**Kick-off: robotic patient care bed with automatic toilet**

Care homes and families look after bedridden people who must be lifted or changed for every toilet visit. We will build a powered bed that turns into a chair and lets the patient use a built-in toilet without a carer. It must notice use, flush, wash, dry and carry the waste away. Volume is 20 a year.

**Patient and loads**
- Patient up to 150 kg; safe working load 200 kg.
- The back lifts 55 kg and the leg end 55 kg. A meal tray carries 10 kg, and its tilt adjusts through at least 10°.

**Size and movement**
- Lying surface at least 1.7 by 0.75 m, 700 to 900 mm above the floor.
- Flat, with side rails up, no more than 2.1 by 1.4 m.
- Dry mass up to 180 kg; one carer rolls it on level indoor floors.
- Back up to at least 65° and legs down by at least 65°, each in under a minute.

**Toilet**
- Wash water at 39 °C for at least one minute; drying air at 55 °C.
- Works from house water and drain, or alone with at least 12 litres of clean water and room for 12 litres of waste.

**Safety**
- Side rails to IEC 60601-2-52: 500 N sideways, 750 N downward, under 120 mm between rail and mattress, over 318 mm between neighbouring rails on the flat bed. They must drop below the mattress top for transfers.
- In a power cut, ten full cycles of back and legs. The back must also go flat without any power, from either side, for resuscitation.
- Urine, splashes and cleaning agents are daily conditions.

**Connections, all at the head end**
- 230 V through an IEC 60320 C14 inlet, no more than 850 W.
- Water G1/2 with backflow protection to EN 13959; waste hose 25 mm.

Processes and suppliers are open.

# The design

**A toilet under someone who cannot move**

The first choice is how waste leaves the patient. A worn cup with a suction hose would need no hole in the bed. But the hose would run level for about 430 mm to the mattress edge, with the patient lying on it, and solids would have to be sucked along. I let gravity do it: a 104 by 204 mm opening under the pelvis leads into a bowl, a macerator and a three-way valve to sewer or tank.

The patient wears waterproof shorts with air cushions at thighs and waist and a soft silicone cup. The mattress gives, so the cup's neck slides in a silicone collar and can sink 79 mm before its rim lands. Each joint laps downward, so leaks run into the bowl. The bowl's walls slope at 50° or more. Sixteen 1.5 mm jets pass the 5 l/min flush at 2.9 m/s (83 cm³/s over 28 mm²). At 20 a year the bowl, with its channel, spouts and wand boss, is printed in PA12 and sealed.

**Warm water within 850 W**

The wash takes 0.8 l/min. Heating that from 15 to 39 °C as it flows needs 0.0133 kg/s × 4,186 × 24 = 1.3 kW, which the supply limit rules out. A 1.2 litre stored heater of 500 W holds 90 seconds of wash and reheats in about four minutes. With 300 W at 24 V and its losses the total stays near 850 W.

The wand slides 80 mm on a rack. Its stepper gives 0.13 N m on a 13.5 mm pitch radius, about 9.6 N; seal friction is to be measured.

**Three sections that pass each other**

The chassis is welded box tube, with the toilet bay between the lower rails. Seat slats, 30 by 15 by 1.2 mm, span 445 mm. With 2,000 N at mid-span on four of them, each sees 500 × 445 / 4 / 512 = 109 MPa, fine for S235.

The back hinge stands 40 mm above the deck, and the back mattress starts 158 mm from it. At 75° its lower corner then clears the seat quilting by about 34 mm. Closing the gap on the flat bed would drive that corner into the seat. The cost is a groove of 45 to 56 mm under the lower back when flat.

Behind the hip the chassis sides step down from 620 to 560 mm, and 25 mm rubber buffers carry the flat backrest, so at least 25 mm stays open there for a finger.

**Lifting back and legs**

The back needs 55 × 9.81 × 0.35 = 189 N m for the patient, plus about 120 N m, estimated, for frame, rails and mattress. A gearmotor on the hinge axis would lie inside the mattress, or add width outside it. A linear actuator under the deck avoids both.

I use the same bought 24 V, 6,000 N unit for back and legs. Its shortest lever is 126 mm at the back and 118 mm at the legs, so it gives 756 and 708 N m. The legs need 148 N m plus their frame. Both moves use about 196 mm of the 200 mm stroke, 39 s at 5 mm/s. The worm and screw lock themselves. A Bowden handle on each side frees the back's screw.

The drain owns the centreline, so the actuators sit 250 mm to either side. Their beams are S355, 60 by 40 by 2 mm: full thrust gives about 220 MPa, too close to the yield of S235.

**Rails and tray that stay when the legs drop**

Foot rails on the leg section would swing away just when the patient sits up and needs armrests. They go on a separate carrier with the tray, pivoted on the chassis. A 1,500 N actuator on the near front leg tilts it 11° one way and 5° the other. Its least lever is 232 mm, so it gives 348 N m.

The hard case is 750 N on the crest of the far foot rail with the carrier tilted fully down. The crest then stands 0.45 m ahead of the pivot: 340 N m, which must cross the bed to that one actuator. With about 60 N m of own weight it holds 1.6 kN, against 2.5 kN at rest. The 35 by 3 mm S355 tube sees 76 MPa but twists 2.8°, a 22 mm dip without the tray's help.

A 500 N side push twists the carrier arm on its side with 500 × 0.42 = 210 N m. At 12 by 40 mm that is about 135 MPa shear; 10 mm plate would reach 185 MPa and leave little for bending.

Each rail hangs on a parallelogram, so it stays upright while it drops 362 mm, slowed by a gas spring. A hook holds it: 500 × 215 / 49 = 2.2 kN. One mechanism serves all four places. The head rails' top bars are 42 mm deep and stand 229 mm above the quilting's crowns; at 32 mm deep they would stand at 219, and the standard asks for 220 above the mattress. The extra depth starts above the stretch of curve that, with the back raised, passes the foot rails by little more than the 25 mm a finger needs. A head rail puts 190 N m into its 8 mm outrigger, about 247 MPa across the windows, hence S355. The shells are hollow HDPE, rotation-moulded with 5 mm walls, and the tanks likewise with 3 mm; that process makes closed hollow shapes without a core.

**Sheet, plate and cloth at 20 a year**

Lugs, levers and cheeks are laser-cut plate, drilled, reamed or tapped, then powder-coated with their weldments. The chassis covers are aluminium sheet, panels cut ABS. The tray is routed from ABS plate. Mattresses are cut foam in quilted, waterproof ticking.

**Keeping 230 V away from water**

Most pumps, valves and electrics stand on one aluminium tray. A folded hood roofs the relay unit and power supply and walls them off; the heater, also on 230 V, is splash-proof itself. A 10 mA residual-current breaker feeds the heater and medical supply; stop buttons on both sides cut motors and heaters. Electric leads keep mainly to the near side and hoses to the far side, with slack at moving ends.

Actuators, castors, gas springs, pumps, valves, heater, dryer and power units are bought.

**Assembly and service**

Weld and coat the frames, fit castors and bushes, then slide in the wired equipment tray from the head end. Bowl, wand and tanks go in from above. Carrier, actuators, lid and panels follow, then back and leg frames, rails, mattresses, worn piece and tray. A hatch reaches the cleaning agent and carbon filter; both tanks have drain taps.

**Check against the brief**

- **Lying surface:** met; 1.89 by 0.856 m, top at 769 to 779 mm.
- **Footprint:** met; 1.90 by 1.23 m over the rail arms.
- **Mass:** to be tested; the first estimate is 135 kg, a sum over the pieces nearer 153. With 200 kg load and 45 kg of liquid, three castors sharing evenly carry 133 kg each, against 150; on an uneven floor a diagonal pair can see 199 kg each, so castors with a higher rating must be chosen before release.
- **Rolling:** to be tested; the bed runs on four 125 mm swivel castors.
- **Movement:** met; 75° each in about 39 s.
- **55 kg lifts:** met by the moments above.
- **Working load:** missed on the end of the leg section, where a 150 kg patient can tip the empty bed. Elsewhere to be tested; the seat slats carry 200 kg by the sum above, but the whole frame needs a proof load.
- **Tray:** tilt met, 16°. The 10 kg load is to be tested: simply supported, the thin middle sags about 15 mm (98 × 921³ / (48 × 2,200 × 50,000)). If the screwed ends don't prevent that, the pockets underneath must become shallower.
- **Rail gaps:** to be tested on moulded rails, since the margins are thin; nominally up to 116 mm to the mattress and 323 mm between rails. The second figure needs a level carrier, which the control box demands before the legs rise.
- **Rail drop:** met; the higher rails end at 712 mm, below the mattress top.
- **Rail strength:** to be tested on the moulded shells and the back hoop.
- **Wash and drying temperatures:** to be tested; cold water mixes into the heater as it empties. Fully mixed, it would be down to about 32 °C after a minute, even with the element on; unless its inlet keeps the layers apart, a larger store is needed.
- **Noticing use:** to be tested; a wetness probe and an optical probe sit low in the bowl.
- **Flushing and carrying away:** to be tested with solids, from bowl to sewer and tank.
- **Urine, splashes and cleaning agents:** to be tested; the frames are powder-coated, the bowl is sealed and the actuators are IP54.
- **Tanks:** met; about 16 litres usable clean, 18 waste.
- **Power:** to be tested; it stays within 850 W only if the 24 V supply is at least 86 % efficient: 500 + 300 / 0.86 = 849 W. Otherwise the controller must hold the heater off while the 24 V side is fully loaded.
- **Power cut:** met for the ten cycles, which take 8 A × 78 s × 10 = 1.7 Ah of 7. Flat release is fitted on both sides, but not shown to work from 75°: there the patient's weight has a lever of only 350 × cos 75° − 93 × sin 75° = 1 mm. Either the back's own weight proves enough to start it, or a spring must be added; its sinking time is to be tested.
- **Connections:** met; C14, G1/2 with double check valve, 25 mm waste tail.

Known weak spot: the raised leg section overhangs the castors by up to 550 mm. It is rated for legs, and a heavy person sitting on its end can tip the empty bed. Before release the front castors must move forward, and outward so that they swivel clear of the hanging leg section, until the empty bed stays down with a 150 kg patient on that end. How far they must go has to be worked out from the weighed bed's centre of gravity, the arms that carry them there have to be designed, and the section's frame and drive must be checked for the same load. The model doesn't have this change yet.

design.py (build123d, millimetres) builds the pieces and their assembly, and ends with product, the parts list, where each made piece names the folder of its shop programs. Its other words: bodies: what moves as one, the first standing still; joins: how the copies of a body hold; joints: a tree, each at 0 in the pose drawn; stops: copies that meet at the end of a range; loops: pins that close a linkage; couples: gears, screws, belts and cables; followers: pushed along until they touch; rolls: how it runs on the floor; springs: their two ends; cables: drawn only; order: each copy with the way it comes from, and how far; show: about six seconds of the product at work; along: threaded on before the wire is fixed; carries: the load of its use; yearly: how many are made in a year; spec: the ratings, loads, sizes and flows of such a product; drives: what moves each axis; tools: tool points with their payload. Part 1 of 4:

FILE: design.py
"""Robotic patient care bed with automatic toilet, in its chair position.

x runs across the bed, y from the front legs toward the head, z up. The near side is -x.
"""
import math
from collections import namedtuple
from functools import cache

from build123d import *


# ---------------------------------------------------------------- chassis
TUBE, TUBE_WALL, LIGHT_WALL = 40, 2, 1.5
LEG_X, FRONT_Y, REAR_Y = 470, 20, 1160
INNER_X, OUTER_X = LEG_X - TUBE / 2, LEG_X + TUBE / 2
LENGTH = REAR_Y + TUBE / 2
CASTOR_Z, WHEEL_D, WHEEL_W, TRAIL, FRONT_SWIVEL = 165, 125, 32, 35, -15
SOCKET_D, SOCKET_H, SPIGOT_D, SPIGOT_H = 55, 10, 36.5, 20
TOP_Z, TOP_H = 620, 60
TOP_END, REAR_RAIL_Y = 615, 470  # behind the hip the sides step down, so that the backrest closes on no finger
HEAD_TUBE_H, BUFFER_D = 20, 30
LEG_Z, LEG_TOP = CASTOR_Z + SOCKET_H, TOP_Z - TOP_H
FLOOR_Z = 275  # top of the lower frame
BEAM_Y, BEAM_W, TANK_BEARER_Y, TANK_BEARER_H = (268, 440), 60, (860, 1090), 20
SEAT_CROSS_Y = (145, 590)
CROSS_HOLE_X, PAN_BOLT_X = 350, 432
PANEL_T, PANEL_Z0, PANEL_Z1 = 3, 230, 577
PANEL_SCREW_Z, COVER_SCREW_Z = (305, 520), (335, 490)
PANEL_MIDDLE = [(LENGTH / 2, FLOOR_Z - TUBE / 2), (LENGTH / 2, LEG_TOP - TUBE / 2)]  # screws in the rails
CONTROLS = {"stop": (700, 480), "release": (800, 480)}  # (y, z) in both side panels
HANDSETS = {"Bed handset": (540, 465), "Toilet handset": (620, 695)}  # on the far panel: y of the hook, y of the socket
HANDSET_Z, HANDSET_SOCKET_Z, AIR_COUPLING = 410, 330, (465, 480)
HOOK_Y, HOOK_W, HOOK_DROP = 60, 20, 12
HATCH_AT, HATCH, HATCH_LAP, HATCH_SCREW = (270, 417), (280, 235), (32, 12), 158  # in the far panel
LID_Y, LID_END, LID_SCREW_Y, LID_SLOT = SEAT_CROSS_Y[1] + TUBE / 2, 1130, (860, 1100), (56, 885)  # over the bay; slot for the back lever
DECK_Z = 635
SLAT_W, SLAT_H, SLAT_WALL = 30, 15, 1.2
SEAT_SLAT_X, SEAT_SLAT_Y = (165, 270, 370), (90, 695)
LUG_T, PLATE_T, THIN_T, SKIN_T, SHEET_T = 8, 6, 3, 1.5, 1
PILOT = 3.3  # for 4.2 tapping screws in steel
CLINCH = {4: (5.4, 7.9, 2), 3: (4.2, 6.3, 1.5)}  # self-clinching nuts: hole, body, height
REAR_T = 2.5  # rear cover

# ---------------------------------------------------------------- main axes: (y, z), angle as drawn, greatest angle
HIP, BACK_ANGLE, BACK_MOST = (590, 675), 68, 75
KNEE, LEG_ANGLE, LEG_MOST = (52, 622), 73, 75
PIVOT, CARRIER_RANGE = (100, 590), (-5, 11)
TORQUE_D, TORQUE_WALL = 35, 3  # the tube between the carrier's arms
HOUSING_D, HOUSING_BORE, HOUSING_SINK = 32, 18, (26, 14)  # its seat in the top rail; for the bushes; for the screw's head
FRAME, FRAME_WALL, FRAME_X, FRAME_R = 30, 2, 410, 90  # deck frames: tube, wall, outside half width, bend radius
BACK_HOOP_WALL = 2.5  # it takes the head rails' moment from the outriggers
BACK_TOP, LEG_DECK, KNEE_R = DECK_Z - HIP[1], -14, 13  # deck tops from their hinges, minus is below; knee plates
BACK_START, BACK_END, BACK_CROSS, BACK_SLATS = 150, 795, 345, (255, 450, 555, 660)
LEG_START, LEG_END, LEG_CROSS, LEG_SLATS = 35, 545, 185, (112, 295, 405)
BACK_ARM_X, KNEE_ARM_X = 440, FRAME_X - LUG_T  # inner faces of the moving hinge plates
HINGE_GAP, DECK_GAP = 1.5, 2  # bush flange and end play: at the rails, at the decks
DRIVE_X, DRIVE_PIN_Z, SADDLE, LEVER_WALL = 250, 312, (40, 30), 2.5
BACK_TIP, LEG_TIP = (-10, -160), (-135, -88)  # lever eyes from their hinges
FORK = PLATE_T + 0.7  # slot in the actuators' eyes
DRIVE_SHUT, DRIVE_STROKE, DRIVE_EYE, DRIVE_ROD = 370, 200, 26, 26
TILT_X, TILT_BASE, TILT_TIP, TILT_SHUT, TILT_STROKE = -466, (-39, 267), (-150, 585), 288, 70
MOTOR_PILOT, TUBE_PILOT = (22, 6), (28, 6)  # seats in the gear cases
TILT_EYE, TILT_PLAY, TILT_MOTOR_OFF, TILT_MOTOR_D = 20, 0.4, 46, 45

# ---------------------------------------------------------------- mattresses, each in the frame of its section
MAT_W, MAT_T, MAT_R, CLOTH, TAPE_D, GRIP_T = 856, 133, 60, 0.5, 11, 1
Mattress = namedtuple("Mattress", "middle length thick node")  # node: a crossing of the stitching, from the middle
SEAT_MAT, BACK_MAT = Mattress(377, 630, MAT_T, (0, 60)), Mattress(480, 644, MAT_T, (30, 225))
LEG_MAT = Mattress(-283, 534, DECK_Z + MAT_T - KNEE[1] - LEG_DECK, (-72, 223))
QUILT, QUILT_BOW, QUILT_PUFF, CHANNEL = 145, 16, 10, 45
TOPPER_T, FOAM_IN = 15, 5  # a soft sheet on two solid layers of foam

# ---------------------------------------------------------------- carrier and meal tray
ARM_X, ARM_T = 436, 12
POST_Y, POST_W, POST_Z = -140, 25, 612
POST_X = ARM_X + ARM_T + POST_W / 2
TRAY_Z, TRAY_T, TRAY_DISH, TRAY_RIM = 1015, 20, 7, 14
TRAY_X, TRAY_FRONT, TRAY_REAR, TRAY_R = 490, -350, 410, 140
TRAY_HOLE, TRAY_HOLE_D = (340, 320), 50
TRAY_POCKET, TRAY_POCKET_Y = (872, 130, 6), (-265, -121, 23, 167)  # between the ribs underneath
BEARER_W, BEARER_H, BEARER_Y, TRAY_SCREW_Y, SLEEVE_D = 30, 20, (-200, 250), (-182, 210), 10

# ---------------------------------------------------------------- side rails: x outward, y along, z up from the lower pivot
FOOT_RAIL, HEAD_RAIL, HEAD_RAIL_Y = (516, 625), (520, 610), 405  # the arm of a lowered head rail passes outside the side panel
ARM_L, LINK_OFF, BAR_D, CATCH_D, LINK_W, LINK_T = 215, (-20, 45), 18, 16, 20, 12
ARM_HALF, BAR_HALF, TOP_BAR_HALF, ARM_BACK = 46, 96.5, 75.5, -12
PIVOT_M, BUSH_D = 8, 12  # thread of the 10 mm shoulder screws; seat of their bushes
BASE_X, BASE_Z = -37, (-15, 72)
RIB, RIB_Z = (40, 4, 5), (24, 62)  # on the base's cheeks
BASE_BOLTS = {"foot": [(s * 85, z) for s in (-1, 1) for z in (0, 58)], "head": [(s * y, 58) for s in (-1, 1) for y in (45, 85)]}
SKIN_LINE, SKIN_R = [(32, -2), (97, 74), (68, 152), (18, 175)], 12
PADDLE_W, PADDLE_H = 70, 52
GAS_LOW, GAS_TOP, GAS_Y, GAS_LUG_Y, GAS_EYE = (7, -29), (61, 127), 62, 58, 6
LATCH_REACH, LATCH_SWING, LATCH_SPRING_Z, LATCH_PIN_L = 45, 14, 112, 100
LATCH_PLAY, LATCH_BITE, LATCH_SEAT = 0.7, 2.5, 7.97  # at the catch bar; past its middle; for the 8 m6 pin
COVER_X, COVER_BARS, COVER_SCREW_Y = -7.5, (152, 190), 30
RAIL_FOOT, RAIL_LEAN, RAIL_T, RAIL_WALL, RAIL_EDGE = (42, 180), 9, 36, 5, 14
RAIL_PLATE, RAIL_PLATE_Z = (310, 94), 75
RAIL_SCREWS = [(s * 138, RAIL_PLATE_Z + k * 32) for s in (-1, 0, 1) for k in (-1, 1)]
RAIL_SWING = 180 - math.degrees(math.atan2(-LINK_OFF[0], LINK_OFF[1]) + math.asin((LINK_W + BAR_D) / 2 / math.hypot(*LINK_OFF)))

# ---------------------------------------------------------------- toilet
CUFF_X, CUFF_Y, CUFF_W, CUFF_H, CUFF_L, CUFF_T = 190, 190, 340, 200, 80, 30
CUFF_AIR = (12, 70)  # the air tube's hole in the cuff's inner side: y, z
CROTCH_Y, SHORTS_W, SHORTS_H, SHORTS_R, HEM = CUFF_Y + CUFF_L, 700, 188, 88, 8
WAIST_Y, WAIST, WAIST_RING, CUSHION_WALL = 399, (400, 244), (24, 30), 2
BOWL_Y, NECK, NECK_Z, BOWL_WALL = 385, (110, 210), 660, 3  # the opening reaches from 10 to 220 behind the crotch
CUP_RIM, CUP_RIM_Y, CUP_T, CUP_NECK_L = (170, 236), 6, 4, 95
COLLAR_T, COLLAR_L, COLLAR_SPIGOT, BEAD = 3.5, 40, 22, 0.7  # the cup sinks 79 with the mattress before it meets the collar
BOWL_ROWS = [(624, 200, 250), (570, 190, 235), (452, 38, 39)]  # z, across, along; no slope is under 50 degrees
BOWL_FLANGE, BOWL_SCREWS = (280, 330), [(s * 131, k * 100) for s in (-1, 1) for k in (-1, 1)]
DRAIN_D, DRAIN_Z, PORT_Z, PORT_X = 38, 425, 578, 116
RIM_Z, RIM_JETS, JET_D = (605, 623), 16, 1.5  # flushing rim
BOWL_PORTS = {"dryer": (-1, -30, PORT_Z, 25), "odour": (1, -30, PORT_Z, 25), "flush": (1, 0, sum(RIM_Z) / 2, 8)}  # side, y, z, diameter
SPOUT_X, SPOUT_L, SPOUT_LEAN = 76, 22, {"dryer": 35, "odour": 150}  # from upright: warm air goes up the neck, spent air is drawn from below
PROBES = {"Wetness probe": (-62, 0, 492), "Optical probe": (-96, 50, 552)}  # low in the funnel; it stops the water before that reaches the spouts
WAND_ENTRY, WAND_ANGLE, WAND_D, WAND_STROKE = (BOWL_Y + 104, 552), 35, 12, 80
WAND_JETS = {-3: 5, 0: 18}  # place along the wand: lean from upright toward the foot
SEAL_D, SEAL_L, SEAL_DEEP = 19, 5, 2.8
BOSS_HALF, BOSS_END, CARRIAGE_L = 15, -26, 108
MODULE, TEETH, RACK_Y = 1.5, 18, -10
RACK_RATIO = math.pi * MODULE * TEETH / 360  # mm a degree
PINION_AT = (RACK_Y - MODULE * TEETH / 2, BOSS_END - WAND_STROKE - 4 * math.pi * MODULE)
CUP_Z = DECK_Z + GRIP_T + MAT_T + QUILT_PUFF

# ---------------------------------------------------------------- equipment tray, all
PAN_X, PAN_Y, PAN_RIM, PAN_T = 447, (SEAT_CROSS_Y[0] - TUBE / 2, 1135), 22, 2
PAN_Z = FLOOR_Z + PAN_T
FOOT_T, RIM_SCREW_Z = 3, 14
UNITS = {  # middle (x, y); the way (x, y) from there to each of two foot holes
    "Macerator": ((0, BOWL_Y), (70, 0)),
    "Waste valve": ((5, 765), (64, 0)),
    "Wash pump": ((365, 725), (42, 0)),
    "Water heater": ((365, 520), (60, 0)),
    "Dosing pump": ((155, 345), (44, 0)),
    "Bottle holder": ((365, 190), (58, 0)),
    "Water valve block": ((145, 690), (32, 0)),
    "Leak probe": ((145, 500), (22, 0)),
    "Dryer": ((-155, 355), (0, 42)),
    "Odour filter": ((375, 350), (0, 42)),
    "Air pump": ((140, 190), (32, 0)),
    "Air valve block": ((-140, 190), (32, 0)),
    "Relay unit": ((-160, 526), (0, 48)),
    "Power supply": ((-365, 460), (0, 116)),
    "Actuator box": ((-365, 700), (70, 0)),
    "Controller box": ((-175, 700), (0, 74)),
}
PORTS = {  # upright sockets and hose tails: (x, y, height, diameter)
    "Macerator": {"power": (0, -140, 100, 12)},
    "Waste valve": {"tank": (-25, 0, 110, 25), "sewer": (25, 0, 110, 25), "power": (0, -42, 100, 10)},
    "Wash pump": {"in": (15, 35, 85, 8), "out": (-15, 35, 85, 8), "power": (0, -50, 78, 10)},
    "Water heater": {"in": (-15, 80, 122, 8), "out": (-15, 55, 122, 8), "power": (15, 80, 118, 12), "sensor": (15, 55, 116, 8)},
    "Dosing pump": {"agent": (0, -15, 88, 5), "in": (15, 15, 88, 8), "out": (-15, 15, 88, 8), "power": (-20, -15, 84, 10)},
    "Water valve block": {"in": (12, -50, 45, 8), "flush": (-12, -50, 45, 8), "wand": (0, 50, 45, 8), "power": (0, 16, 86, 10), "inlet": (0, -16, 86, 10)},
    "Leak probe": {"signal": (0, 0, 26, 8)},
    "Dryer": {"air": (-45, 0, 115, 25), "power": (30, 12, 104, 10), "sensor": (0, 12, 102, 8)},
    "Odour filter": {"air": (-45, 5, 150, 25), "vent": (25, 15, 145, 8), "power": (-5, 15, 142, 10)},
    "Air pump": {"out": (0, -25, 66, 6), "power": (0, 25, 62, 10)},
    "Air valve block": {"in": (12, -50, 45, 6), "far": (12, 50, 45, 6), "near": (0, 50, 45, 6), "waist": (-12, 50, 45, 6), "power": (0, 0, 86, 10), "pressure": (-12, -50, 42, 8)},
    "Relay unit": {name: (-55 + 22 * (k % 6), -18 + 36 * (k // 6), 82, 12) for k, name in enumerate(
        ["psu", "earth", "stop", "dryer", "macerator", "heater", "mains", "24 V", "emptying", "controller", "coils"])},
    "Power supply": {"mains": (30, -90, 62, 12), "24 V": (0, -90, 62, 12)},
    "Actuator box": {name: (-36 + 24 * (k % 4), -50 + 100 * (k // 4), 82, 14) for k, name in enumerate(
        ["tilt", "battery", "psu", "leg", "stop", "24 V", "back", "handset"])},
}
HOOD_X, HOOD_Y, HOOD_Z, HOOD_STEP = (PAN_T - PAN_X, -72), (335, 620), 495, (-303, 470)  # over the mains units; its step clears the leg actuator
HOOD_WALL_END, HOOD_FOOT, HOOD_SCREW_Y = 745, 24, {"rim": (355, 600), "foot": (490, 725)}
BATTERY, BATTERY_AT = (65, 151, 94), (-350, 232)
TANK, TANK_AT, TANK_WALL, TANK_R = (410, 310, 220), (205, 970), 3, 25
TANK_TOP, TANK_DRAW, TANK_LEVEL, TANK_PORT_D, TANK_CAP_D = PAN_Z + TANK[2], (150, -110), (-90, -110), 16, 70
TANK_CAP_X = (0, -100)  # inlet; overflow or emptying pump
BARB, LINER_T = 0.5, 2  # on the tank fittings; foam tape under the battery strap, squeezed
GASKET_T, GASKET_SET, TAP_D = 3, 2.4, 24  # free and squeezed; the drain taps' thread
STRAP_W, STRAP_FOOT, TANK_STRAP_Y, STRAP_GROOVE = 25, 26, (-66, 66), 8
BOARD, BOARD_HOLE, BOARD_Z, BOX, BOX_WALL, LID_SCREW = (160, 110), (74, 28), 10, (196, 130, 46), 3, (91, 58)
BOARD_T, BOARD_R, BUZZER = 1.6, 3, (60, 20)
SOCKETS = {name: (-68 + 17 * (k % 9), -44 + 88 * (k // 9)) for k, name in enumerate(
    ["supply", "coils", "pressure", "air valves", "fan", "air pump", "bowl sensors", "wand home", "wand motor",
     "levels", "panel", "wash pump", "heater sensor", "dosing pump", "dryer sensor", "leak", "water valves", "waste valve"])}
ENTRY, ENTRY_Y = (152, 18), sorted({y for _, y in SOCKETS.values()})  # windows in the lid, through which the plugs pass
SERVICE_Z = 532
SERVICE = {"mains": -400, "emptying": TANK_CAP_X[1] - TANK_AT[0], "sewer": 30, "overflow": TANK_CAP_X[1] + TANK_AT[0], "water": TANK_AT[0]}  # x in the rear cover
SERVICE_SCREW = {"mains": (20, 3), "water": (24, 4), **dict.fromkeys(("emptying", "sewer", "overflow"), (30, 4))}  # from the middle, thread
COVER_EARTH, FRAME_EARTH = (SERVICE["mains"], 465), (-LEG_X, 640)

UP, CUT = (Align.CENTER, Align.CENTER, Align.MIN), Mode.SUBTRACT
X, Y, Z = Vector(1, 0, 0), Vector(0, 1, 0), Vector(0, 0, 1)


# ================================================================ features that many pieces share
def belt(*circles):
    """The outline that a belt takes anticlockwise round circles (x, y, r): r = 0 is a sharp corner, r < 0 a hollow one."""
    runs = []
    for (x0, y0, r0), (x1, y1, r1) in zip(circles, circles[1:] + circles[:1]):
        turn = math.atan2(y1 - y0, x1 - x0) - math.acos((r0 - r1) / math.hypot(x1 - x0, y1 - y0))
        out = Vector(math.cos(turn), math.sin(turn))
        runs.append((Vector(x0, y0) + out * r0, Vector(x1, y1) + out * r1))
    with BuildSketch(mode=Mode.PRIVATE) as sketch:
        with BuildLine():
            for (a, b), (c, _) in zip(runs, runs[1:] + runs[:1]):
                Line(a, b)
                if (c - b).length > 1e-6:
                    TangentArc(b, c, tangent=b - a)
        make_face()
    return sketch.sketch


def block(x, y, z, r=0, mode=Mode.ADD):
    """A block between the limits x, y and z, with upright edges of radius r."""
    (x0, x1), (y0, y1), (z0, z1) = sorted(x), sorted(y), sorted(z)
    corners = belt((x0 + r, y0 + r, r), (x1 - r, y0 + r, r), (x1 - r, y1 - r, r), (x0 + r, y1 - r, r))
    extrude(Pos(0, 0, z0) * corners, amount=z1 - z0, dir=Z, mode=mode)


def both(half):
    return -half, half


def boss(at, way, d, length, mode=Mode.ADD):
    with Locations(Plane(at, z_dir=way)):
        Cylinder(d / 2, length, align=UP, mode=mode)


def bore(at, way, d, length):
    boss(at, way, d, length, CUT)


def prism(plane, sketch, length, mode=Mode.ADD):
    extrude(plane * sketch, amount=length, dir=plane.z_dir, mode=mode)


def plate(plane, sketch, thickness, *holes):
    """A flat piece with holes (x, y, d)."""
    prism(plane, sketch, thickness)
    for x, y, d in holes:
        bore(plane.from_local_coords((x, y, 0)), plane.z_dir, d, thickness)


def oblong(w, h, r=None):
    """A rectangle about the origin with corners of radius r; without r its ends are half rounds."""
    with BuildSketch(mode=Mode.PRIVATE) as sketch:
        if r is None:
            SlotOverall(max(w, h), min(w, h), rotation=90 * (h > w))
        elif r:
            RectangleRounded(w, h, r)
        else:
            Rectangle(w, h)
    return sketch.sketch


def tube_section(w, h, wall):
    with BuildSketch(mode=Mode.PRIVATE) as sketch:
        RectangleRounded(w, h, 2 * wall)
        RectangleRounded(w - 2 * wall, h - 2 * wall, wall, mode=CUT)
    return sketch.sketch


def strip(points, thickness, radius):
    """The section of sheet that is bent along points; the metal lies on their left, and radius is the inner one."""
    points = [Vector(p) for p in points]
    ways = [(b - a).normalized() for a, b in zip(points, points[1:])]
    left = [Z.cross(w) for w in ways]
    near, far = [], []
    for p, a, b, m, n in zip(points[1:], ways, ways[1:], left, left[1:]):
        r = radius + thickness if a.cross(b).Z > 0 else -radius
        centre = p + (m + n) * (r / (1 + m.dot(n)))
        near.append((centre.X, centre.Y, r))
        far.append((centre.X, centre.Y, thickness - r))
    ends = [(p.X, p.Y, 0) for p in (points[0], points[-1], points[-1] + left[-1] * thickness, points[0] + left[0] * thickness)]
    return belt(ends[0], *near, ends[1], ends[2], *far[::-1], ends[3])


def spin(*points):
    """A body of revolution about z through (radius, z)."""
    revolve(Plane.XZ * belt(*[(r, z, 0) for r, z in points]), Axis.Z)


def hexagon(at, way, flats, length, mode=Mode.ADD):
    with BuildSketch(mode=Mode.PRIVATE) as sketch:
        RegularPolygon(flats / 2, 6, major_radius=False)
    prism(Plane(at, z_dir=way), sketch.sketch, length, mode)


def end_edges(builder, axis):
    levels = builder.edges().group_by(axis)
    return levels[0] + levels[-1]


def across(y):
    """The plane at y whose sketch axes are x and z; it is extruded toward -y."""
    return Plane.XZ.offset(-y)


# ================================================================ chassis
@cache
def make_leg():
    with BuildPart() as leg:
        prism(Plane.XY, tube_section(TUBE, TUBE, LIGHT_WALL), LEG_TOP - LEG_Z)
        for heights, way in ((PANEL_SCREW_Z, X), (COVER_SCREW_Z, Y)):
            for z in heights:
                bore(Z * (z - LEG_Z) - way * TUBE / 2, way, PILOT, TUBE)
    return leg.part


@cache
def make_castor_socket():
    with BuildPart() as socket:
        top = SOCKET_H + SPIGOT_H
        spin((6, 0), (SOCKET_D / 2 - 1, 0), (SOCKET_D / 2, 1), (SOCKET_D / 2, SOCKET_H), (SPIGOT_D / 2, SOCKET_H),
             (SPIGOT_D / 2, top - 1), (SPIGOT_D / 2 - 1, top), (6, top))  # M12 castor stem
    return socket.part


@cache
def make_top_rail():
    with BuildPart() as rail:
        prism(across(TOP_END), tube_section(TUBE, TOP_H, TUBE_WALL), TOP_END)
        bore((-TUBE / 2, PIVOT[0], PIVOT[1] - TOP_Z + TOP_H / 2), X, HOUSING_D, TUBE)
    return rail.part


@cache
def make_pivot_housing():
    """It is welded through the top rail and ground flush; z = 0 is its inner end."""
    r, seat, sink, floor = HOUSING_D / 2 - 0.1, HOUSING_BORE / 2, HOUSING_SINK[0] / 2, TUBE - HOUSING_SINK[1]
    with BuildPart() as housing:
        spin((seat, 0), (r, 0), (r, TUBE), (sink, TUBE), (sink, floor), (seat, floor))
    return housing.part


@cache
def make_rear_rail():
    end = REAR_Y - TUBE / 2
    with BuildPart() as rail:
        prism(across(end), tube_section(TUBE, TUBE, TUBE_WALL), end - REAR_RAIL_Y)
        bore((-TUBE / 2, PANEL_MIDDLE[1][0], 0), X, PILOT, TUBE)
        for y in LID_SCREW_Y:
            bore((0, y, TUBE / 2), -Z, PILOT, 2 * TUBE_WALL)
    return rail.part


@cache
def make_lower_rail():
    with BuildPart() as rail:
        prism(across(REAR_Y - FRONT_Y - TUBE), tube_section(TUBE, TUBE, LIGHT_WALL), REAR_Y - FRONT_Y - TUBE)
        bore((-TUBE / 2, PANEL_MIDDLE[0][0] - FRONT_Y - TUBE / 2, 0), X, PILOT, TUBE)
    return rail.part


def cross_member(width, height, wall, hole_x, half=INNER_X):
    with BuildPart() as tube:
        prism(Plane.YZ.offset(-half), tube_section(width, height, wall), 2 * half)
        for x in both(hole_x):
            bore((x, 0, height / 2), -Z, PILOT, 2 * wall)
    return tube.part


@cache
def make_cross_tube():
    return cross_member(TUBE, TUBE, LIGHT_WALL, CROSS_HOLE_X)


@cache
def make_head_tube():
    return cross_member(HEAD_TUBE_H, TUBE, LIGHT_WALL, CROSS_HOLE_X, OUTER_X)


@cache
def make_drive_beam():
    return cross_member(BEAM_W, TUBE, TUBE_WALL, PAN_BOLT_X)


@cache
def make_tank_bearer():
    return cross_member(TUBE, TANK_BEARER_H, LIGHT_WALL, PAN_BOLT_X)


@cache
def make_seat_slat():
    with BuildPart() as slat:
        prism(across(SEAT_SLAT_Y[1]), tube_section(SLAT_W, SLAT_H, SLAT_WALL), SEAT_SLAT_Y[1] - SEAT_SLAT_Y[0])
    return slat.part


@cache
def make_seat_plate():
    with BuildPart() as sheet:
        block(both(145), (SEAT_CROSS_Y[0] - BOWL_Y, SEAT_CROSS_Y[1] - BOWL_Y), (0, THIN_T), 5)
        prism(Plane.XY, oblong(244, 298, 30), THIN_T, CUT)
        for x, y in BOWL_SCREWS:
            bore((x, y, 0), Z, CLINCH[4][0], THIN_T)
    return sheet.part


@cache
def make_hip_lug():
    with BuildPart() as lug:
        low = TOP_Z - HIP[1]
        plate(Plane.YZ, belt((-55, low, 0), (18, low, 0), (0, 0, 18)), LUG_T, (0, 0, 14))
    return lug.part


TORQUE_AT, TORQUE_ROOM = (PIVOT[0] - KNEE[0], PIVOT[1] - KNEE[1]), TORQUE_D / 2 + 2  # the knee's plates go round the carrier's tube


@cache
def make_knee_lug():
    with BuildPart() as lug:
        face, top = SEAT_CROSS_Y[0] - TUBE / 2 - KNEE[0], TOP_Z - KNEE[1]
        plate(Plane.YZ, belt((0, 0, KNEE_R), (*TORQUE_AT, -TORQUE_ROOM), (face - 5, -36, 0), (face, -36, 0), (face, top, 0),
                             (face + 34, top, 0), (face + 31, KNEE_R - 3, 3)), LUG_T, (0, 0, 14))
    return lug.part


@cache
def make_drive_tab():  # a saddle, welded to three faces of its beam
    (half, deep), low, gap = SADDLE, FLOOR_Z - DRIVE_PIN_Z, BEAM_W / 2 + 0.2
    side = [(gap, low, 0), (gap, low - deep, 0), (half, low - deep, 0), (half, low, 0)]
    with BuildPart() as tab:
        plate(Plane.YZ.offset(-PLATE_T / 2), belt(*[(-y, z, r) for y, z, r in side[::-1]], *side, (0, 0, 12)), PLATE_T, (0, 0, 10.2))
    return tab.part


@cache
def make_tilt_bracket():
    with BuildPart() as cheek:
        plate(Plane.YZ.offset(-THIN_T / 2), belt((0, 0, 10), (-TILT_BASE[0], -22, 0), (-TILT_BASE[0], 18, 0)), THIN_T, (0, 0, 6.2))
    return cheek.part


PANEL_SCREWS = [(y, z) for y in (FRONT_Y, REAR_Y) for z in PANEL_SCREW_Z] + PANEL_MIDDLE
REAR_SCREWS = [(x, z) for x in both(LEG_X) for z in COVER_SCREW_Z] + [(x, LEG_TOP + HEAD_TUBE_H / 2) for x in both(CROSS_HOLE_X)]
LID_SCREWS = [(x, y) for x in both(LEG_X) for y in LID_SCREW_Y]
HATCH_SCREWS = [(HATCH_AT[0] + y, HATCH_AT[1]) for y in both(HATCH_SCREW)]


@cache
def make_side_panel():
    with BuildPart() as panel:
        block((0, LENGTH), (PANEL_Z0, PANEL_Z1), (0, PANEL_T), 2)
        block((TOP_END, LENGTH + 5), (LEG_TOP - 1, TOP_Z), (0, PANEL_T), 2, CUT)
        for y, z in PANEL_SCREWS:
            prism(Plane((y, z, 0)), oblong(7.5, 5), PANEL_T, CUT)  # slots let the panel grow with heat
        for at in CONTROLS.values():
            bore((*at, 0), Z, 22.3, PANEL_T)
    return panel.part


@cache
def make_service_panel():
    with BuildPart() as panel:
        add(make_side_panel())
        prism(Plane((*HATCH_AT, 0)), oblong(*HATCH, 15), PANEL_T, CUT)
        for y, z in HATCH_SCREWS:
            bore((y, z, 0), Z, 9, PANEL_T)  # for M6 rivet nuts
        for hook, socket in HANDSETS.values():
            prism(Plane((hook, HANDSET_Z + HOOK_Y + 10, 0)), oblong(HOOK_W + 4, 20, 1.5), PANEL_T, CUT)
            bore((socket, HANDSET_SOCKET_Z, 0), Z, 16.3, PANEL_T)
        bore((*AIR_COUPLING, 0), Z, 22.3, PANEL_T)
    return panel.part


@cache
def make_service_hatch():  # for the bottle of cleaning agent and the carbon cartridge
    with BuildPart() as hatch:
        plate(Plane.XY, oblong(*[size + 2 * lap for size, lap in zip(HATCH, HATCH_LAP)], 15), PANEL_T, *[(y, 0, 6.6) for y in both(HATCH_SCREW)])
    return hatch.part


@cache
def make_bay_lid():  # it sheds what is spilt behind the seat to both sides
    half, (slot_w, slot_end) = INNER_X - 4, LID_SLOT
    line = [(LID_Y, TOP_Z - 8), (LID_Y, LEG_TOP), (LID_END, LEG_TOP), (LID_END, LEG_TOP + HEAD_TUBE_H - 2)]
    with BuildPart() as lid:
        prism(Plane.YZ.offset(-half), strip(line, SHEET_T, SHEET_T), 2 * half)
        block(both(OUTER_X), (TOP_END + 7, LID_END - 5), (LEG_TOP, LEG_TOP + SHEET_T), 3)
        block((DRIVE_X - slot_w / 2, DRIVE_X + slot_w / 2), (LID_Y - 20, slot_end), (LEG_TOP, TOP_Z), 10, CUT)
        for x, y in LID_SCREWS:
            bore((x, y, LEG_TOP), Z, 5.5, SHEET_T)
        for x in both(CROSS_HOLE_X):
            bore((x, LID_Y, TOP_Z - TUBE / 2), Y, 5.5, SHEET_T)
    return lid.part


@cache
def make_front_cover():
    with BuildPart() as cover:
        block(both(390), (FLOOR_Z, TOP_Z - 8), (0, SHEET_T), 5)
        block((-DRIVE_X - 32, -DRIVE_X + 32), (400, TOP_Z + 20), (0, SHEET_T), 15, CUT)  # way for the leg actuator
        for x in both(CROSS_HOLE_X):
            for z in (FLOOR_Z + RIM_SCREW_Z, TOP_Z - TUBE / 2):
                bore((x, z, 0), Z, 4.5, SHEET_T)
    return cover.part


@cache
def make_rear_cover():
    with BuildPart() as cover:
        block(both(OUTER_X), (PANEL_Z0, LEG_TOP + HEAD_TUBE_H - 2), (0, REAR_T), 5)
        for x, z in REAR_SCREWS:
            bore((x, z, 0), Z, 5.5, REAR_T)
        prism(Plane((SERVICE["mains"], SERVICE_Z, 0)), oblong(27.5, 47.5, 1), REAR_T, CUT)  # IEC 60320 C14 inlet with switch and fuse
        for name, d in (("water", 23), ("overflow", 35), ("sewer", 35), ("emptying", 35)):
            bore((SERVICE[name], SERVICE_Z, 0), Z, d, REAR_T)
        for name, (half, m) in SERVICE_SCREW.items():
            for x in both(half):
                bore((SERVICE[name] + x, SERVICE_Z, 0), Z, CLINCH[m][0], REAR_T)
        bore((*COVER_EARTH, 0), Z, 4, REAR_T)
        for k in range(8):  # vents
            prism(Plane((-400 + 20 * k, 380, 0)), oblong(6, 90), REAR_T, CUT)
    return cover.part


# ================================================================ back and leg frames
def hoop(length, wall):
    """A U of square tube with its open end at y = 0."""
    half, far = FRAME_X - FRAME / 2, length - FRAME / 2
    with BuildPart() as tube:
        with BuildLine() as path:
            FilletPolyline((-half, 0), (-half, far), (half, far), (half, 0), radius=FRAME_R)
        sweep(Plane((-half, 0, 0), x_dir=X, z_dir=Y) * tube_section(FRAME, FRAME, wall), path=path.line)
    return tube.part


def deck_tube(half, w=FRAME, h=FRAME, wall=FRAME_WALL):
    with BuildPart() as tube:
        prism(Plane.YZ.offset(-half), tube_section(w, h, wall), 2 * half)
    return tube.part


@cache
def make_back_hoop():
    return hoop(BACK_END - BACK_START - FRAME, BACK_HOOP_WALL)


@cache
def make_leg_hoop():
    return hoop(LEG_END - LEG_START - FRAME, LIGHT_WALL)


@cache
def make_hip_tube():
    return deck_tube(BACK_ARM_X)


@cache
def make_knee_tube():
    return deck_tube(KNEE_ARM_X)


@cache
def make_lever_tube():
    return deck_tube(FRAME_X - FRAME, wall=LEVER_WALL)


@cache
def make_deck_slat():
    return deck_tube(FRAME_X - FRAME, SLAT_W, SLAT_H, SLAT_WALL)


@cache
def make_hip_arm():
    with BuildPart() as arm:
        plate(Plane.YZ, belt((0, 0, 18), (60, -49, -10), (BACK_START - 4, BACK_TOP - FRAME, 5), (BACK_START + FRAME, BACK_TOP - FRAME, 5),
                             (BACK_START + FRAME - 10, BACK_TOP, 15)), LUG_T, (0, 0, 10))
    return arm.part


@cache
def make_knee_arm():
    end, tube = -LEG_START - FRAME, Vector(TORQUE_AT).rotate(Axis.Z, -LEG_MOST)
    outline = belt((0, 0, KNEE_R), (-18, LEG_DECK + 4, -4), (end, LEG_DECK, 0), (end, LEG_DECK - FRAME, 0), (-LEG_START - 1, LEG_DECK - FRAME, 0),
                   (tube.X, tube.Y, -TORQUE_ROOM), (-9, -28, 6))
    with BuildPart() as arm:
        plate(Plane.YZ, outline, LUG_T, (0, 0, 10))
    return arm.part


@cache
def make_back_lever():
    with BuildPart() as lever:
        under, end = BACK_TOP - FRAME, BACK_CROSS + FRAME / 2
        plate(Plane.YZ.offset(-PLATE_T / 2), belt((*BACK_TIP, 12), (170, under - 45, 25), (end - 5, under - 15, 5), (end, under, 0), (BACK_START, under, 0)),
              PLATE_T, (*BACK_TIP, 10.2))
    return lever.part


@cache
def make_leg_lever():
    with BuildPart() as lever:
        under, end = LEG_DECK - FRAME, -LEG_CROSS - FRAME / 2
        plate(Plane.YZ.offset(-PLATE_T / 2), belt((*LEG_TIP, 12), (LEG_TIP[0] + 42, under - 32, -14), (-LEG_START - 10, under - 8, 5),
                                                  (-LEG_START - 5, under, 0), (end, under, 0), (end + 5, under - 12, 5)), PLATE_T, (*LEG_TIP, 10.2))
    return lever.part


@cache
def make_outrigger():
    with BuildPart() as shelf:
        block((FRAME_X, HEAD_RAIL[0] + BASE_X), both(100), (0, LUG_T))
        for y in both(44):
            block((FRAME_X + 10, HEAD_RAIL[0] + BASE_X - 16), (y - 32, y + 32), (0, LUG_T), 10, CUT)
    return shelf.part


def rail_mount(low, bolts):
    with BuildPart() as mount:
        plate(Plane.YZ.offset(BASE_X - PLATE_T), Pos(0, (low + BASE_Z[1]) / 2) * oblong(200, BASE_Z[1] - low, 2), PLATE_T, *[(y, z, 6.6) for y, z in bolts])
    return mount.part


@cache
def make_head_mount():
    return rail_mount(TOP_Z + 4 + LUG_T - HEAD_RAIL[1], BASE_BOLTS["head"])


@cache
def make_foot_mount():
    return rail_mount(BASE_Z[0], BASE_BOLTS["foot"])


# ================================================================ carrier and meal tray
@cache
def make_torque_tube():  # it takes the far rail's load across to the one actuator
    with BuildPart() as tube:
        boss((-ARM_X, 0, 0), X, TORQUE_D, 2 * ARM_X)
        bore((-ARM_X, 0, 0), X, TORQUE_D - 2 * TORQUE_WALL, 2 * ARM_X)
    return tube.part


@cache
def make_carrier_arm():
    with BuildPart() as arm:
        end = POST_Y - 12  # it laps the post
        plate(Plane.YZ, belt((*PIVOT, 23), (-30, 644, 30), (end, 674, 0), (end, 634, 0), (-50, 604, -30)), ARM_T, (*PIVOT, 12))
    return arm.part


@cache
def make_tray_post():
    with BuildPart() as post:
        prism(Plane.XY, tube_section(POST_W, TUBE, TUBE_WALL), TRAY_Z - BEARER_H - POST_Z)
        for z in (322, 340):  # vents
            bore((0, -TUBE / 2, z), Y, 5, 2 * TUBE_WALL)
        bore((-POST_W / 2, -6, 258), X, 5, POST_W)
    return post.part


@cache
def make_tray_bearer():
    with BuildPart() as bearer:
        prism(across(BEARER_Y[1]), tube_section(BEARER_W, BEARER_H, LIGHT_WALL), BEARER_Y[1] - BEARER_Y[0])
        for y in TRAY_SCREW_Y:
            bore((0, y, -BEARER_H / 2), Z, SLEEVE_D + 0.2, BEARER_H)
    return bearer.part


@cache
def make_tilt_tab():
    with BuildPart() as tab:
        plate(Plane.YZ.offset(-PLATE_T / 2), belt((*TILT_TIP, 9), (POST_Y + TUBE / 2, POST_Z, 0), (POST_Y - TUBE / 2, POST_Z, 0)), PLATE_T, (*TILT_TIP, 6.2))
    return tab.part


def tray_outline(inset):
    """The tray from above; with an inset it is the dish, which runs out at the front edge."""
    side = [(TRAY_X - inset - 9, TRAY_FRONT - inset + 9, 9), (TRAY_X - TRAY_R, TRAY_REAR - TRAY_R, TRAY_R - inset), (268, TRAY_REAR - 25, 25 - inset)]
    return belt(*side, (0, TRAY_REAR + 135, -283 - inset), *[(-x, y, r) for x, y, r in side[::-1]])  # hollowed for the belly


@cache
def make_meal_tray():
    with BuildPart() as tray:
        prism(Plane.XY, tray_outline(0), TRAY_T)
        fillet(tray.edges().group_by(Axis.Z)[-1], 3)
        prism(Plane.XY.offset(TRAY_T - TRAY_DISH), tray_outline(TRAY_RIM), TRAY_DISH, CUT)
        for y in TRAY_POCKET_Y:
            prism(Plane((0, y, 0)), oblong(*TRAY_POCKET[:2], 12), TRAY_POCKET[2], CUT)
        for s in (-1, 1):
            bore((s * TRAY_HOLE[0], TRAY_HOLE[1], 0), Z, TRAY_HOLE_D, TRAY_T)
            for y in TRAY_SCREW_Y:
                bore((s * POST_X, y, 0), Z, 7, 11)  # for the brass inserts
    return tray.part


# ================================================================ side rails
LINK_LOW, LINK_TOP = LINK_OFF, (LINK_OFF[0], LINK_OFF[1] + ARM_L)
RAIL_PLANE = Plane((RAIL_FOOT[0], 0, RAIL_FOOT[1]), x_dir=Y, z_dir=(math.cos(math.radians(RAIL_LEAN)), 0, math.sin(math.radians(RAIL_LEAN))))
PLATE_FACE = -RAIL_T / 2 - 1 - THIN_T  # the top plate's inner face, from the rail's middle
HOOK_PLANE = Plane((LINK_OFF[0], 0, LINK_OFF[1]), x_dir=(LINK_OFF[1], 0, -LINK_OFF[0]), z_dir=-Y)  # x is the way that the arm leaves the catch bar
LATCH_PIN = HOOK_PLANE.from_local_coords((LATCH_REACH, 0, 0))
_low, _high = (Vector(x, 0, z) for x, z in SKIN_LINE[1:3])
PADDLE_PLANE = Plane((_low + _high) / 2, x_dir=Y, z_dir=Y.cross(_high - _low))


def rail_body(rim, grips, recess, hand, inset):
    """A rail in its own plane, the outer face up, less inset all round: rim is a belt, and each grip a belt round an opening."""
    half, (x, y, w, h) = RAIL_T / 2 - inset, recess
    with BuildPart(mode=Mode.PRIVATE) as body:
        prism(Plane.XY.offset(-half), belt(*[(u, v, r - inset) for u, v, r in rim]), 2 * half)
        for grip in grips:
            prism(Plane.XY.offset(-half), belt(*[(u, v, r + inset) for u, v, r in grip]), 2 * half, CUT)
        fillet(end_edges(body, Axis.Z), RAIL_EDGE - inset)
        loft([Pos(x, y, half + z) * oblong(w + grow + 0.6 * inset, h + grow + 0.6 * inset) for z, grow in ((-4, -12), (1, 3))], mode=CUT)
        if hand < 0:
            mirror(about=Plane.YZ, mode=Mode.REPLACE)
    return body.part


def rail_shell(*shape):
    with BuildPart() as rail:
        add(rail_body(*shape, 0))
        add(rail_body(*shape, RAIL_WALL), mode=CUT)
        for x, y in RAIL_SCREWS:
            bore((x, y, -RAIL_T / 2), Z, 9, 2 * RAIL_WALL)  # for M6 rivet nuts
    return rail.part


# The facing ends are cut back: more than 318 between them on the flat bed and more than 25 in every pose (IEC 60601-2-52)
FOOT_SHAPE = ([(-178, 72, 72), (367, 78, 78), (200, 32, 240), (-128, 172, 100)],
              [[(-166, 192, 16), (62, 208, 32), (-135, 200, 40)], [(212, 209, 29), (200, 32, -146), (346, 134, 29), (200, 32, 205)]], (8, 85, 395, 82))
HEAD_SHAPE = ([(-150, 72, 72), (310, 57, 57), (125, -5, 215), (125, 125, 95), (-125, 125, 95)],
              [[(-140, 156, 22), (75, 156, 22)], [(155, 154, 21), (125, -5, -139), (241, 109, 21), (125, -5, 181)]], (8, 70, 340, 62))


@cache
def make_far_foot_rail():
    return rail_shell(*FOOT_SHAPE, 1)


@cache
def make_near_foot_rail():
    return rail_shell(*FOOT_SHAPE, -1)


@cache
def make_far_head_rail():
    return rail_shell(*HEAD_SHAPE, -1)


@cache
def make_near_head_rail():
    return rail_shell(*HEAD_SHAPE, 1)


@cache
def make_rail_plate():
    with BuildPart() as sheet:
        plate(Plane.XY, Pos(0, RAIL_PLATE_Z) * oblong(*RAIL_PLATE, 14), THIN_T, *[(x, y, 6.6) for x, y in RAIL_SCREWS])
    return sheet.part


@cache
def make_rail_lug():
    low, high = (RAIL_PLANE.from_local_coords((0, RAIL_PLATE_Z + k * 45, PLATE_FACE)) for k in (-1, 1))
    with BuildPart() as lug:
        plate(across(PLATE_T / 2), belt((0, ARM_L, 12), (low.X, low.Z, 0), (high.X, high.Z, 0), (*LINK_TOP, 11)), PLATE_T, (0, ARM_L, BUSH_D), (*LINK_TOP, PIVOT_M))
    return lug.part


@cache
def make_rail_base():
    with BuildPart() as base:
        bolts = sorted({*BASE_BOLTS["foot"], *BASE_BOLTS["head"]})
        plate(Plane.YZ.offset(BASE_X), Pos(0, sum(BASE_Z) / 2) * oblong(2 * (BAR_HALF + HINGE_GAP), BASE_Z[1] - BASE_Z[0], 0), PLATE_T, *[(y, z, 6) for y, z in bolts])
        prism(Plane.YZ.offset(BASE_X), Pos(0, 32) * oblong(10, 40), PLATE_T, CUT)  # room for the hook
    return base.part


@cache
def make_base_cheek():
    with BuildPart() as cheek:
        back = BASE_X + PLATE_T / 2  # a half-open corner takes the weld
        plate(across(PLATE_T / 2), belt((back, BASE_Z[0], 0), (0, 0, -BASE_Z[0]), (11, BASE_Z[1] - 7, 4), (back, BASE_Z[1], 0)), PLATE_T, (0, 0, BUSH_D), (*LINK_LOW, BUSH_D))
    return cheek.part


@cache
def make_cheek_rib():
    with BuildPart() as rib:
        block((0, RIB[0]), both(RIB[1] / 2), both(RIB[2] / 2))
    return rib.part


@cache
def make_spring_lug():
    with BuildPart() as lug:
        face = BASE_X + PLATE_T
        plate(across(PLATE_T / 2), belt((face, 10, 0), (face, BASE_Z[0], 0), (*GAS_LOW, 8), (0, 0, -13)), PLATE_T, (*GAS_LOW, 5))
    return lug.part


@cache
def make_arm_cheek():
    (x0, z0), (x1, z1), (x2, z2), (x3, z3) = SKIN_LINE
    with BuildPart() as cheek:
        plate(across(THIN_T / 2), belt((0, 0, -ARM_BACK), (x0 - 6, z0 + 5, 10), (x1 - 15, z1 + 3, 15), (x2 - 12, z2 - 9, 15), (x3 + 4, z3 + 12, -10), (0, ARM_L, -ARM_BACK)),
              THIN_T, (0, 0, BAR_D + 0.2), (0, ARM_L, BAR_D + 0.2), (LATCH_PIN.X, LATCH_PIN.Z, LATCH_SEAT), (*GAS_TOP, 5.1))
    return cheek.part


@cache
def make_arm_skin():
    with BuildPart() as skin:
        prism(across(ARM_HALF - THIN_T), strip(SKIN_LINE, SKIN_T, SKIN_R), 2 * (ARM_HALF - THIN_T))
        prism(PADDLE_PLANE.offset(-SKIN_T), Pos(0, 1) * oblong(PADDLE_W + 2, PADDLE_H + 4, 2), SKIN_T, CUT)
    return skin.part


def pivot_bar(half):
    with BuildPart() as bar:
        boss((0, -half, 0), Y, BAR_D, 2 * half)
        for s in (-1, 1):
            bore((0, s * half, 0), -s * Y, PIVOT_M, 16)
            bore((0, s * half, 0), -s * Y, 6.8, 21)
    return bar.part


@cache
def make_lower_bar():
    return pivot_bar(BAR_HALF)


@cache
def make_upper_bar():
    return pivot_bar(TOP_BAR_HALF)


@cache
def make_catch_bar():
    with BuildPart() as bar:
        boss((0, LINK_T - BAR_HALF, 0), Y, CATCH_D, 2 * (BAR_HALF - LINK_T))
        for s in (-1, 1):
            bore((0, s * (BAR_HALF - LINK_T), 0), -s * Y, 8.5, 3)  # room for the pivot's tip
            with Locations(Plane((0, s * (BAR_HALF - LINK_T - 3), 0), z_dir=-s * Y)):
                Cone(8.5 / 2, 0, 2.5, align=UP, mode=CUT)
    return bar.part


@cache
def make_cover_bar():
    with BuildPart() as bar:
        block((0, 10), both(ARM_HALF - THIN_T), both(5))
        for y in both(COVER_SCREW_Y):
            bore((0, y, 0), X, 4, 10)
    return bar.part


@cache
def make_arm_cover():
    with BuildPart() as cover:
        plate(Plane.YZ, Pos(0, 134) * oblong(2 * (ARM_HALF - THIN_T) - 2, 130, 3), SKIN_T, *[(y, z, 4.5) for y in both(COVER_SCREW_Y) for z in COVER_BARS])
    return cover.part


@cache
def make_rail_link():
    with BuildPart() as link:
        plate(across(LINK_T / 2), belt((0, 0, LINK_W / 2), (0, ARM_L, LINK_W / 2)), LINK_T, (0, 0, PIVOT_M), (0, ARM_L, BUSH_D))
    return link.part


@cache
def make_latch_hook():
    r = CATCH_D / 2 + LATCH_PLAY
    nose = (-r - 13.5, -18, 2)  # the catch bar rides up the ramp from here to the tooth
    outline = belt((LATCH_REACH, 0, 11), (12, 4 - r, -4), (2 - r, 2 - r, -2), (-r, LATCH_BITE, 0), (-r - 2, LATCH_BITE, 0), nose, (20, -13, 7))
    with BuildPart() as hook:
        plate(HOOK_PLANE.offset(-PLATE_T / 2), outline, PLATE_T, (LATCH_REACH, 0, 8.1))
    return hook.part


@cache
def make_release_paddle():
    half, face = ARM_HALF - THIN_T - 0.5, COVER_X + SKIN_T
    swing = math.radians(LATCH_SWING)
    nose_z = LATCH_SPRING_Z + 14
    nose_x = LATCH_PIN.X + (face + 3 - LATCH_PIN.X + (nose_z - LATCH_PIN.Z) * math.sin(swing)) / math.cos(swing)
    low, high = (PADDLE_PLANE.from_local_coords((0, k * 18, -8)) for k in (-1, 1))
    with BuildPart() as paddle:
        prism(PADDLE_PLANE.offset(-5), oblong(PADDLE_W, PADDLE_H, 2), 5)
        prism(PADDLE_PLANE.offset(-5), Pos(0, -16) * oblong(PADDLE_W + 10, 16, 2), 5 - SKIN_T)  # lips that stop on the skin
        boss(LATCH_PIN - Y * half, Y, 16, 2 * half)  # hub, web and spring pocket
        prism(across(7), belt((LATCH_PIN.X, LATCH_PIN.Z, 15), (low.X, low.Z, 5), (high.X, high.Z, 5), (nose_x, nose_z, 3)), 14)
        prism(HOOK_PLANE.offset(-PLATE_T / 2 - 0.25), belt((LATCH_REACH, 0, 11.1), (0, 11.1, 0), (0, -34, 0)), PLATE_T + 0.5, CUT)
        bore(LATCH_PIN - Y * half, Y, 8.4, 2 * half)
        bore((face, 0, LATCH_SPRING_Z), X, 10, 40)
    return paddle.part


@cache
def make_latch_spring():
    with BuildPart() as spring:
        spin((3.4, 0), (4.3, 0), (4.3, 40), (3.4, 40))
    return spring.part


# ================================================================ mattresses
def mattress_outline(length, inset=0, channels=False):
    """A section seen from above; with channels its border is stitched into upright flutes."""
    x, y, r = MAT_W / 2 - MAT_R, length / 2 - MAT_R, MAT_R - inset
    if not channels:
        return oblong(2 * (x + r), 2 * (y + r), r)
    centres = [Vector(x, -y), Vector(x, y), Vector(-x, y), Vector(-x, -y)]
    with BuildSketch(mode=Mode.PRIVATE) as sketch:
        with BuildLine():
            for a, b in zip(centres, centres[1:] + centres[:1]):
                along = (b - a).normalized()
                out, count = along.cross(Z), round((b - a).length / CHANNEL)
                pitch = (b - a) / count
                for k in range(count):
                    ThreePointArc(a + pitch * k + out * (r - 3), a + pitch * (k + 0.5) + out * r, a + pitch * (k + 1) + out * (r - 3))
                ThreePointArc(b + out * (r - 3), b + (out + along).normalized() * r, b + along * (r - 3))
        make_face()
    return sketch.sketch

@cache
def quilt_cell():
    """One puff between four S-shaped rows of stitching, which stands on z = 0."""
    def ring(size, z):
        q = QUILT * size
        with BuildSketch(Plane.XY.offset(z), mode=Mode.PRIVATE) as sketch:
            with BuildLine():
                for a, b in (((0, q), (q, 0)), ((q, 0), (0, -q)), ((0, -q), (-q, 0)), ((-q, 0), (0, q))):
                    middle = (Vector(a) + Vector(b)) / 2
                    SagittaArc(a, middle, QUILT_BOW * size)
                    SagittaArc(middle, b, -QUILT_BOW * size)
            make_face()
        return sketch.sketch
    with BuildPart(mode=Mode.PRIVATE) as cell:
        loft([ring(size, QUILT_PUFF * high) for size, high in ((0.985, 0), (0.94, 0.42), (0.86, 0.72), (0.7, 0.92), (0.45, 1))], ruled=True)
    return cell.part


def mattress_pad(mat, inset):
    """The quilted shape of a section, less inset all round."""
    cells = [(mat.node[0] + QUILT * i, mat.node[1] + QUILT * j) for i in range(-5, 6) for j in range(-5, 6) if (i + j) % 2]
    cells = [(x, y) for x, y in cells if abs(x) < MAT_W / 2 + QUILT - 30 and abs(y) < mat.length / 2 + QUILT - 30]
    with BuildPart(mode=Mode.PRIVATE) as pad:
        block(both(MAT_W), both(mat.length), (0, mat.thick - inset))
        with Locations(*[(x, y, mat.thick - inset) for x, y in cells]):
            add(quilt_cell())
        prism(Plane.XY.offset(1), mattress_outline(mat.length, inset, True), 2 * mat.thick, Mode.INTERSECT)
        toilet_opening(mat, inset)
    return pad.part


def toilet_opening(mat, grow):
    if mat is SEAT_MAT:
        prism(Plane((0, BOWL_Y - mat.middle, 0)), round_neck(9 + grow), 2 * mat.thick, CUT)


def mattress_cover(mat):
    with BuildPart() as cover:
        add(mattress_pad(mat, 0))
        add(mattress_pad(mat, CLOTH), mode=CUT)
    return cover.part


def mattress_layer(mat, inset, thickness):
    with BuildPart() as layer:
        prism(Plane.XY, mattress_outline(mat.length, inset), thickness)
        toilet_opening(mat, inset)
    return layer.part


def core_t(mat):
    return (mat.thick - 1 - TOPPER_T - CLOTH) / 2


def edge_tape(mat):
    """Binding tape, folded round a cord and sewn over the edge."""
    with BuildPart() as tape:
        prism(Plane.XY.offset(-TAPE_D / 2), mattress_outline(mat.length, -TAPE_D / 2), TAPE_D)
        prism(Plane.XY.offset(-TAPE_D / 2), mattress_outline(mat.length, 0.2), TAPE_D, CUT)
        fillet(end_edges(tape, Axis.Z), 2.7)
    return tape.part


@cache
def make_seat_cover():
    return mattress_cover(SEAT_MAT)


@cache
def make_back_cover():
    return mattress_cover(BACK_MAT)


@cache
def make_leg_cover():
    return mattress_cover(LEG_MAT)


@cache
def make_seat_topper():
    return mattress_layer(SEAT_MAT, FOAM_IN, TOPPER_T)


@cache
def make_back_topper():
    return mattress_layer(BACK_MAT, FOAM_IN, TOPPER_T)


@cache
def make_leg_topper():
    return mattress_layer(LEG_MAT, FOAM_IN, TOPPER_T)


@cache
def make_seat_core():
    return mattress_layer(SEAT_MAT, FOAM_IN, core_t(SEAT_MAT))


@cache
def make_back_core():
    return mattress_layer(BACK_MAT, FOAM_IN, core_t(BACK_MAT))


@cache
def make_leg_core():
    return mattress_layer(LEG_MAT, FOAM_IN, core_t(LEG_MAT))


@cache
def make_seat_base_cloth():
    return mattress_layer(SEAT_MAT, 0, 1)


@cache
def make_back_base_cloth():
    return mattress_layer(BACK_MAT, 0, 1)


@cache
def make_leg_base_cloth():
    return mattress_layer(LEG_MAT, 0, 1)


@cache
def make_seat_tape():
    return edge_tape(SEAT_MAT)


@cache
def make_back_tape():
    return edge_tape(BACK_MAT)


@cache
def make_leg_tape():
    return edge_tape(LEG_MAT)


@cache
def make_grip_strip():
    with BuildPart() as grip:
        block(both(12), both(200), (0, GRIP_T))
    return grip.part


# ================================================================ toilet
WAND_PLANE = Plane((0, WAND_ENTRY[0] - BOWL_Y, WAND_ENTRY[1]), x_dir=X, z_dir=(0, -math.cos(math.radians(WAND_ANGLE)), math.sin(math.radians(WAND_ANGLE))))
CARRIAGE_Z = BOSS_END - WAND_STROKE  # its front face, withdrawn
WAND_SCREWS = [(y, -13) for y in both(11)]
MOTOR_AT = (PINION_AT[0] - 8, PINION_AT[1])  # the stepper's shaft is off its centre
MOTOR_SCREWS = [(MOTOR_AT[0], MOTOR_AT[1] + z) for z in both(21)]
FRAME_FACE = -BOSS_HALF - 6  # outer face of the wand frame
SWITCH_Z = CARRIAGE_Z - CARRIAGE_L
SWITCH_SCREWS = [(y, SWITCH_Z - 8) for y in both(4.75)]  # at the stop the plunger is 0.4 past its switching point


def round_neck(grow):
    return oblong(NECK[0] + 2 * grow, NECK[1] + 2 * grow)


def hose_tail(tip, inward, d, length):
    boss(tip, inward, d, length)
    boss(Vector(tip) + inward * 2, inward, d + 2 * BEAD, 2)  # barb


def bowl_row(z, inset):
    """The bowl's section at z, less inset all round."""
    (z1, *upper), (z0, *lower) = next(pair for pair in zip(BOWL_ROWS, BOWL_ROWS[1:]) if z >= pair[1][0])
    return Pos(0, 0, z) * oblong(*[a + (b - a) * (z - z0) / (z1 - z0) - 2 * inset for a, b in zip(lower, upper)])
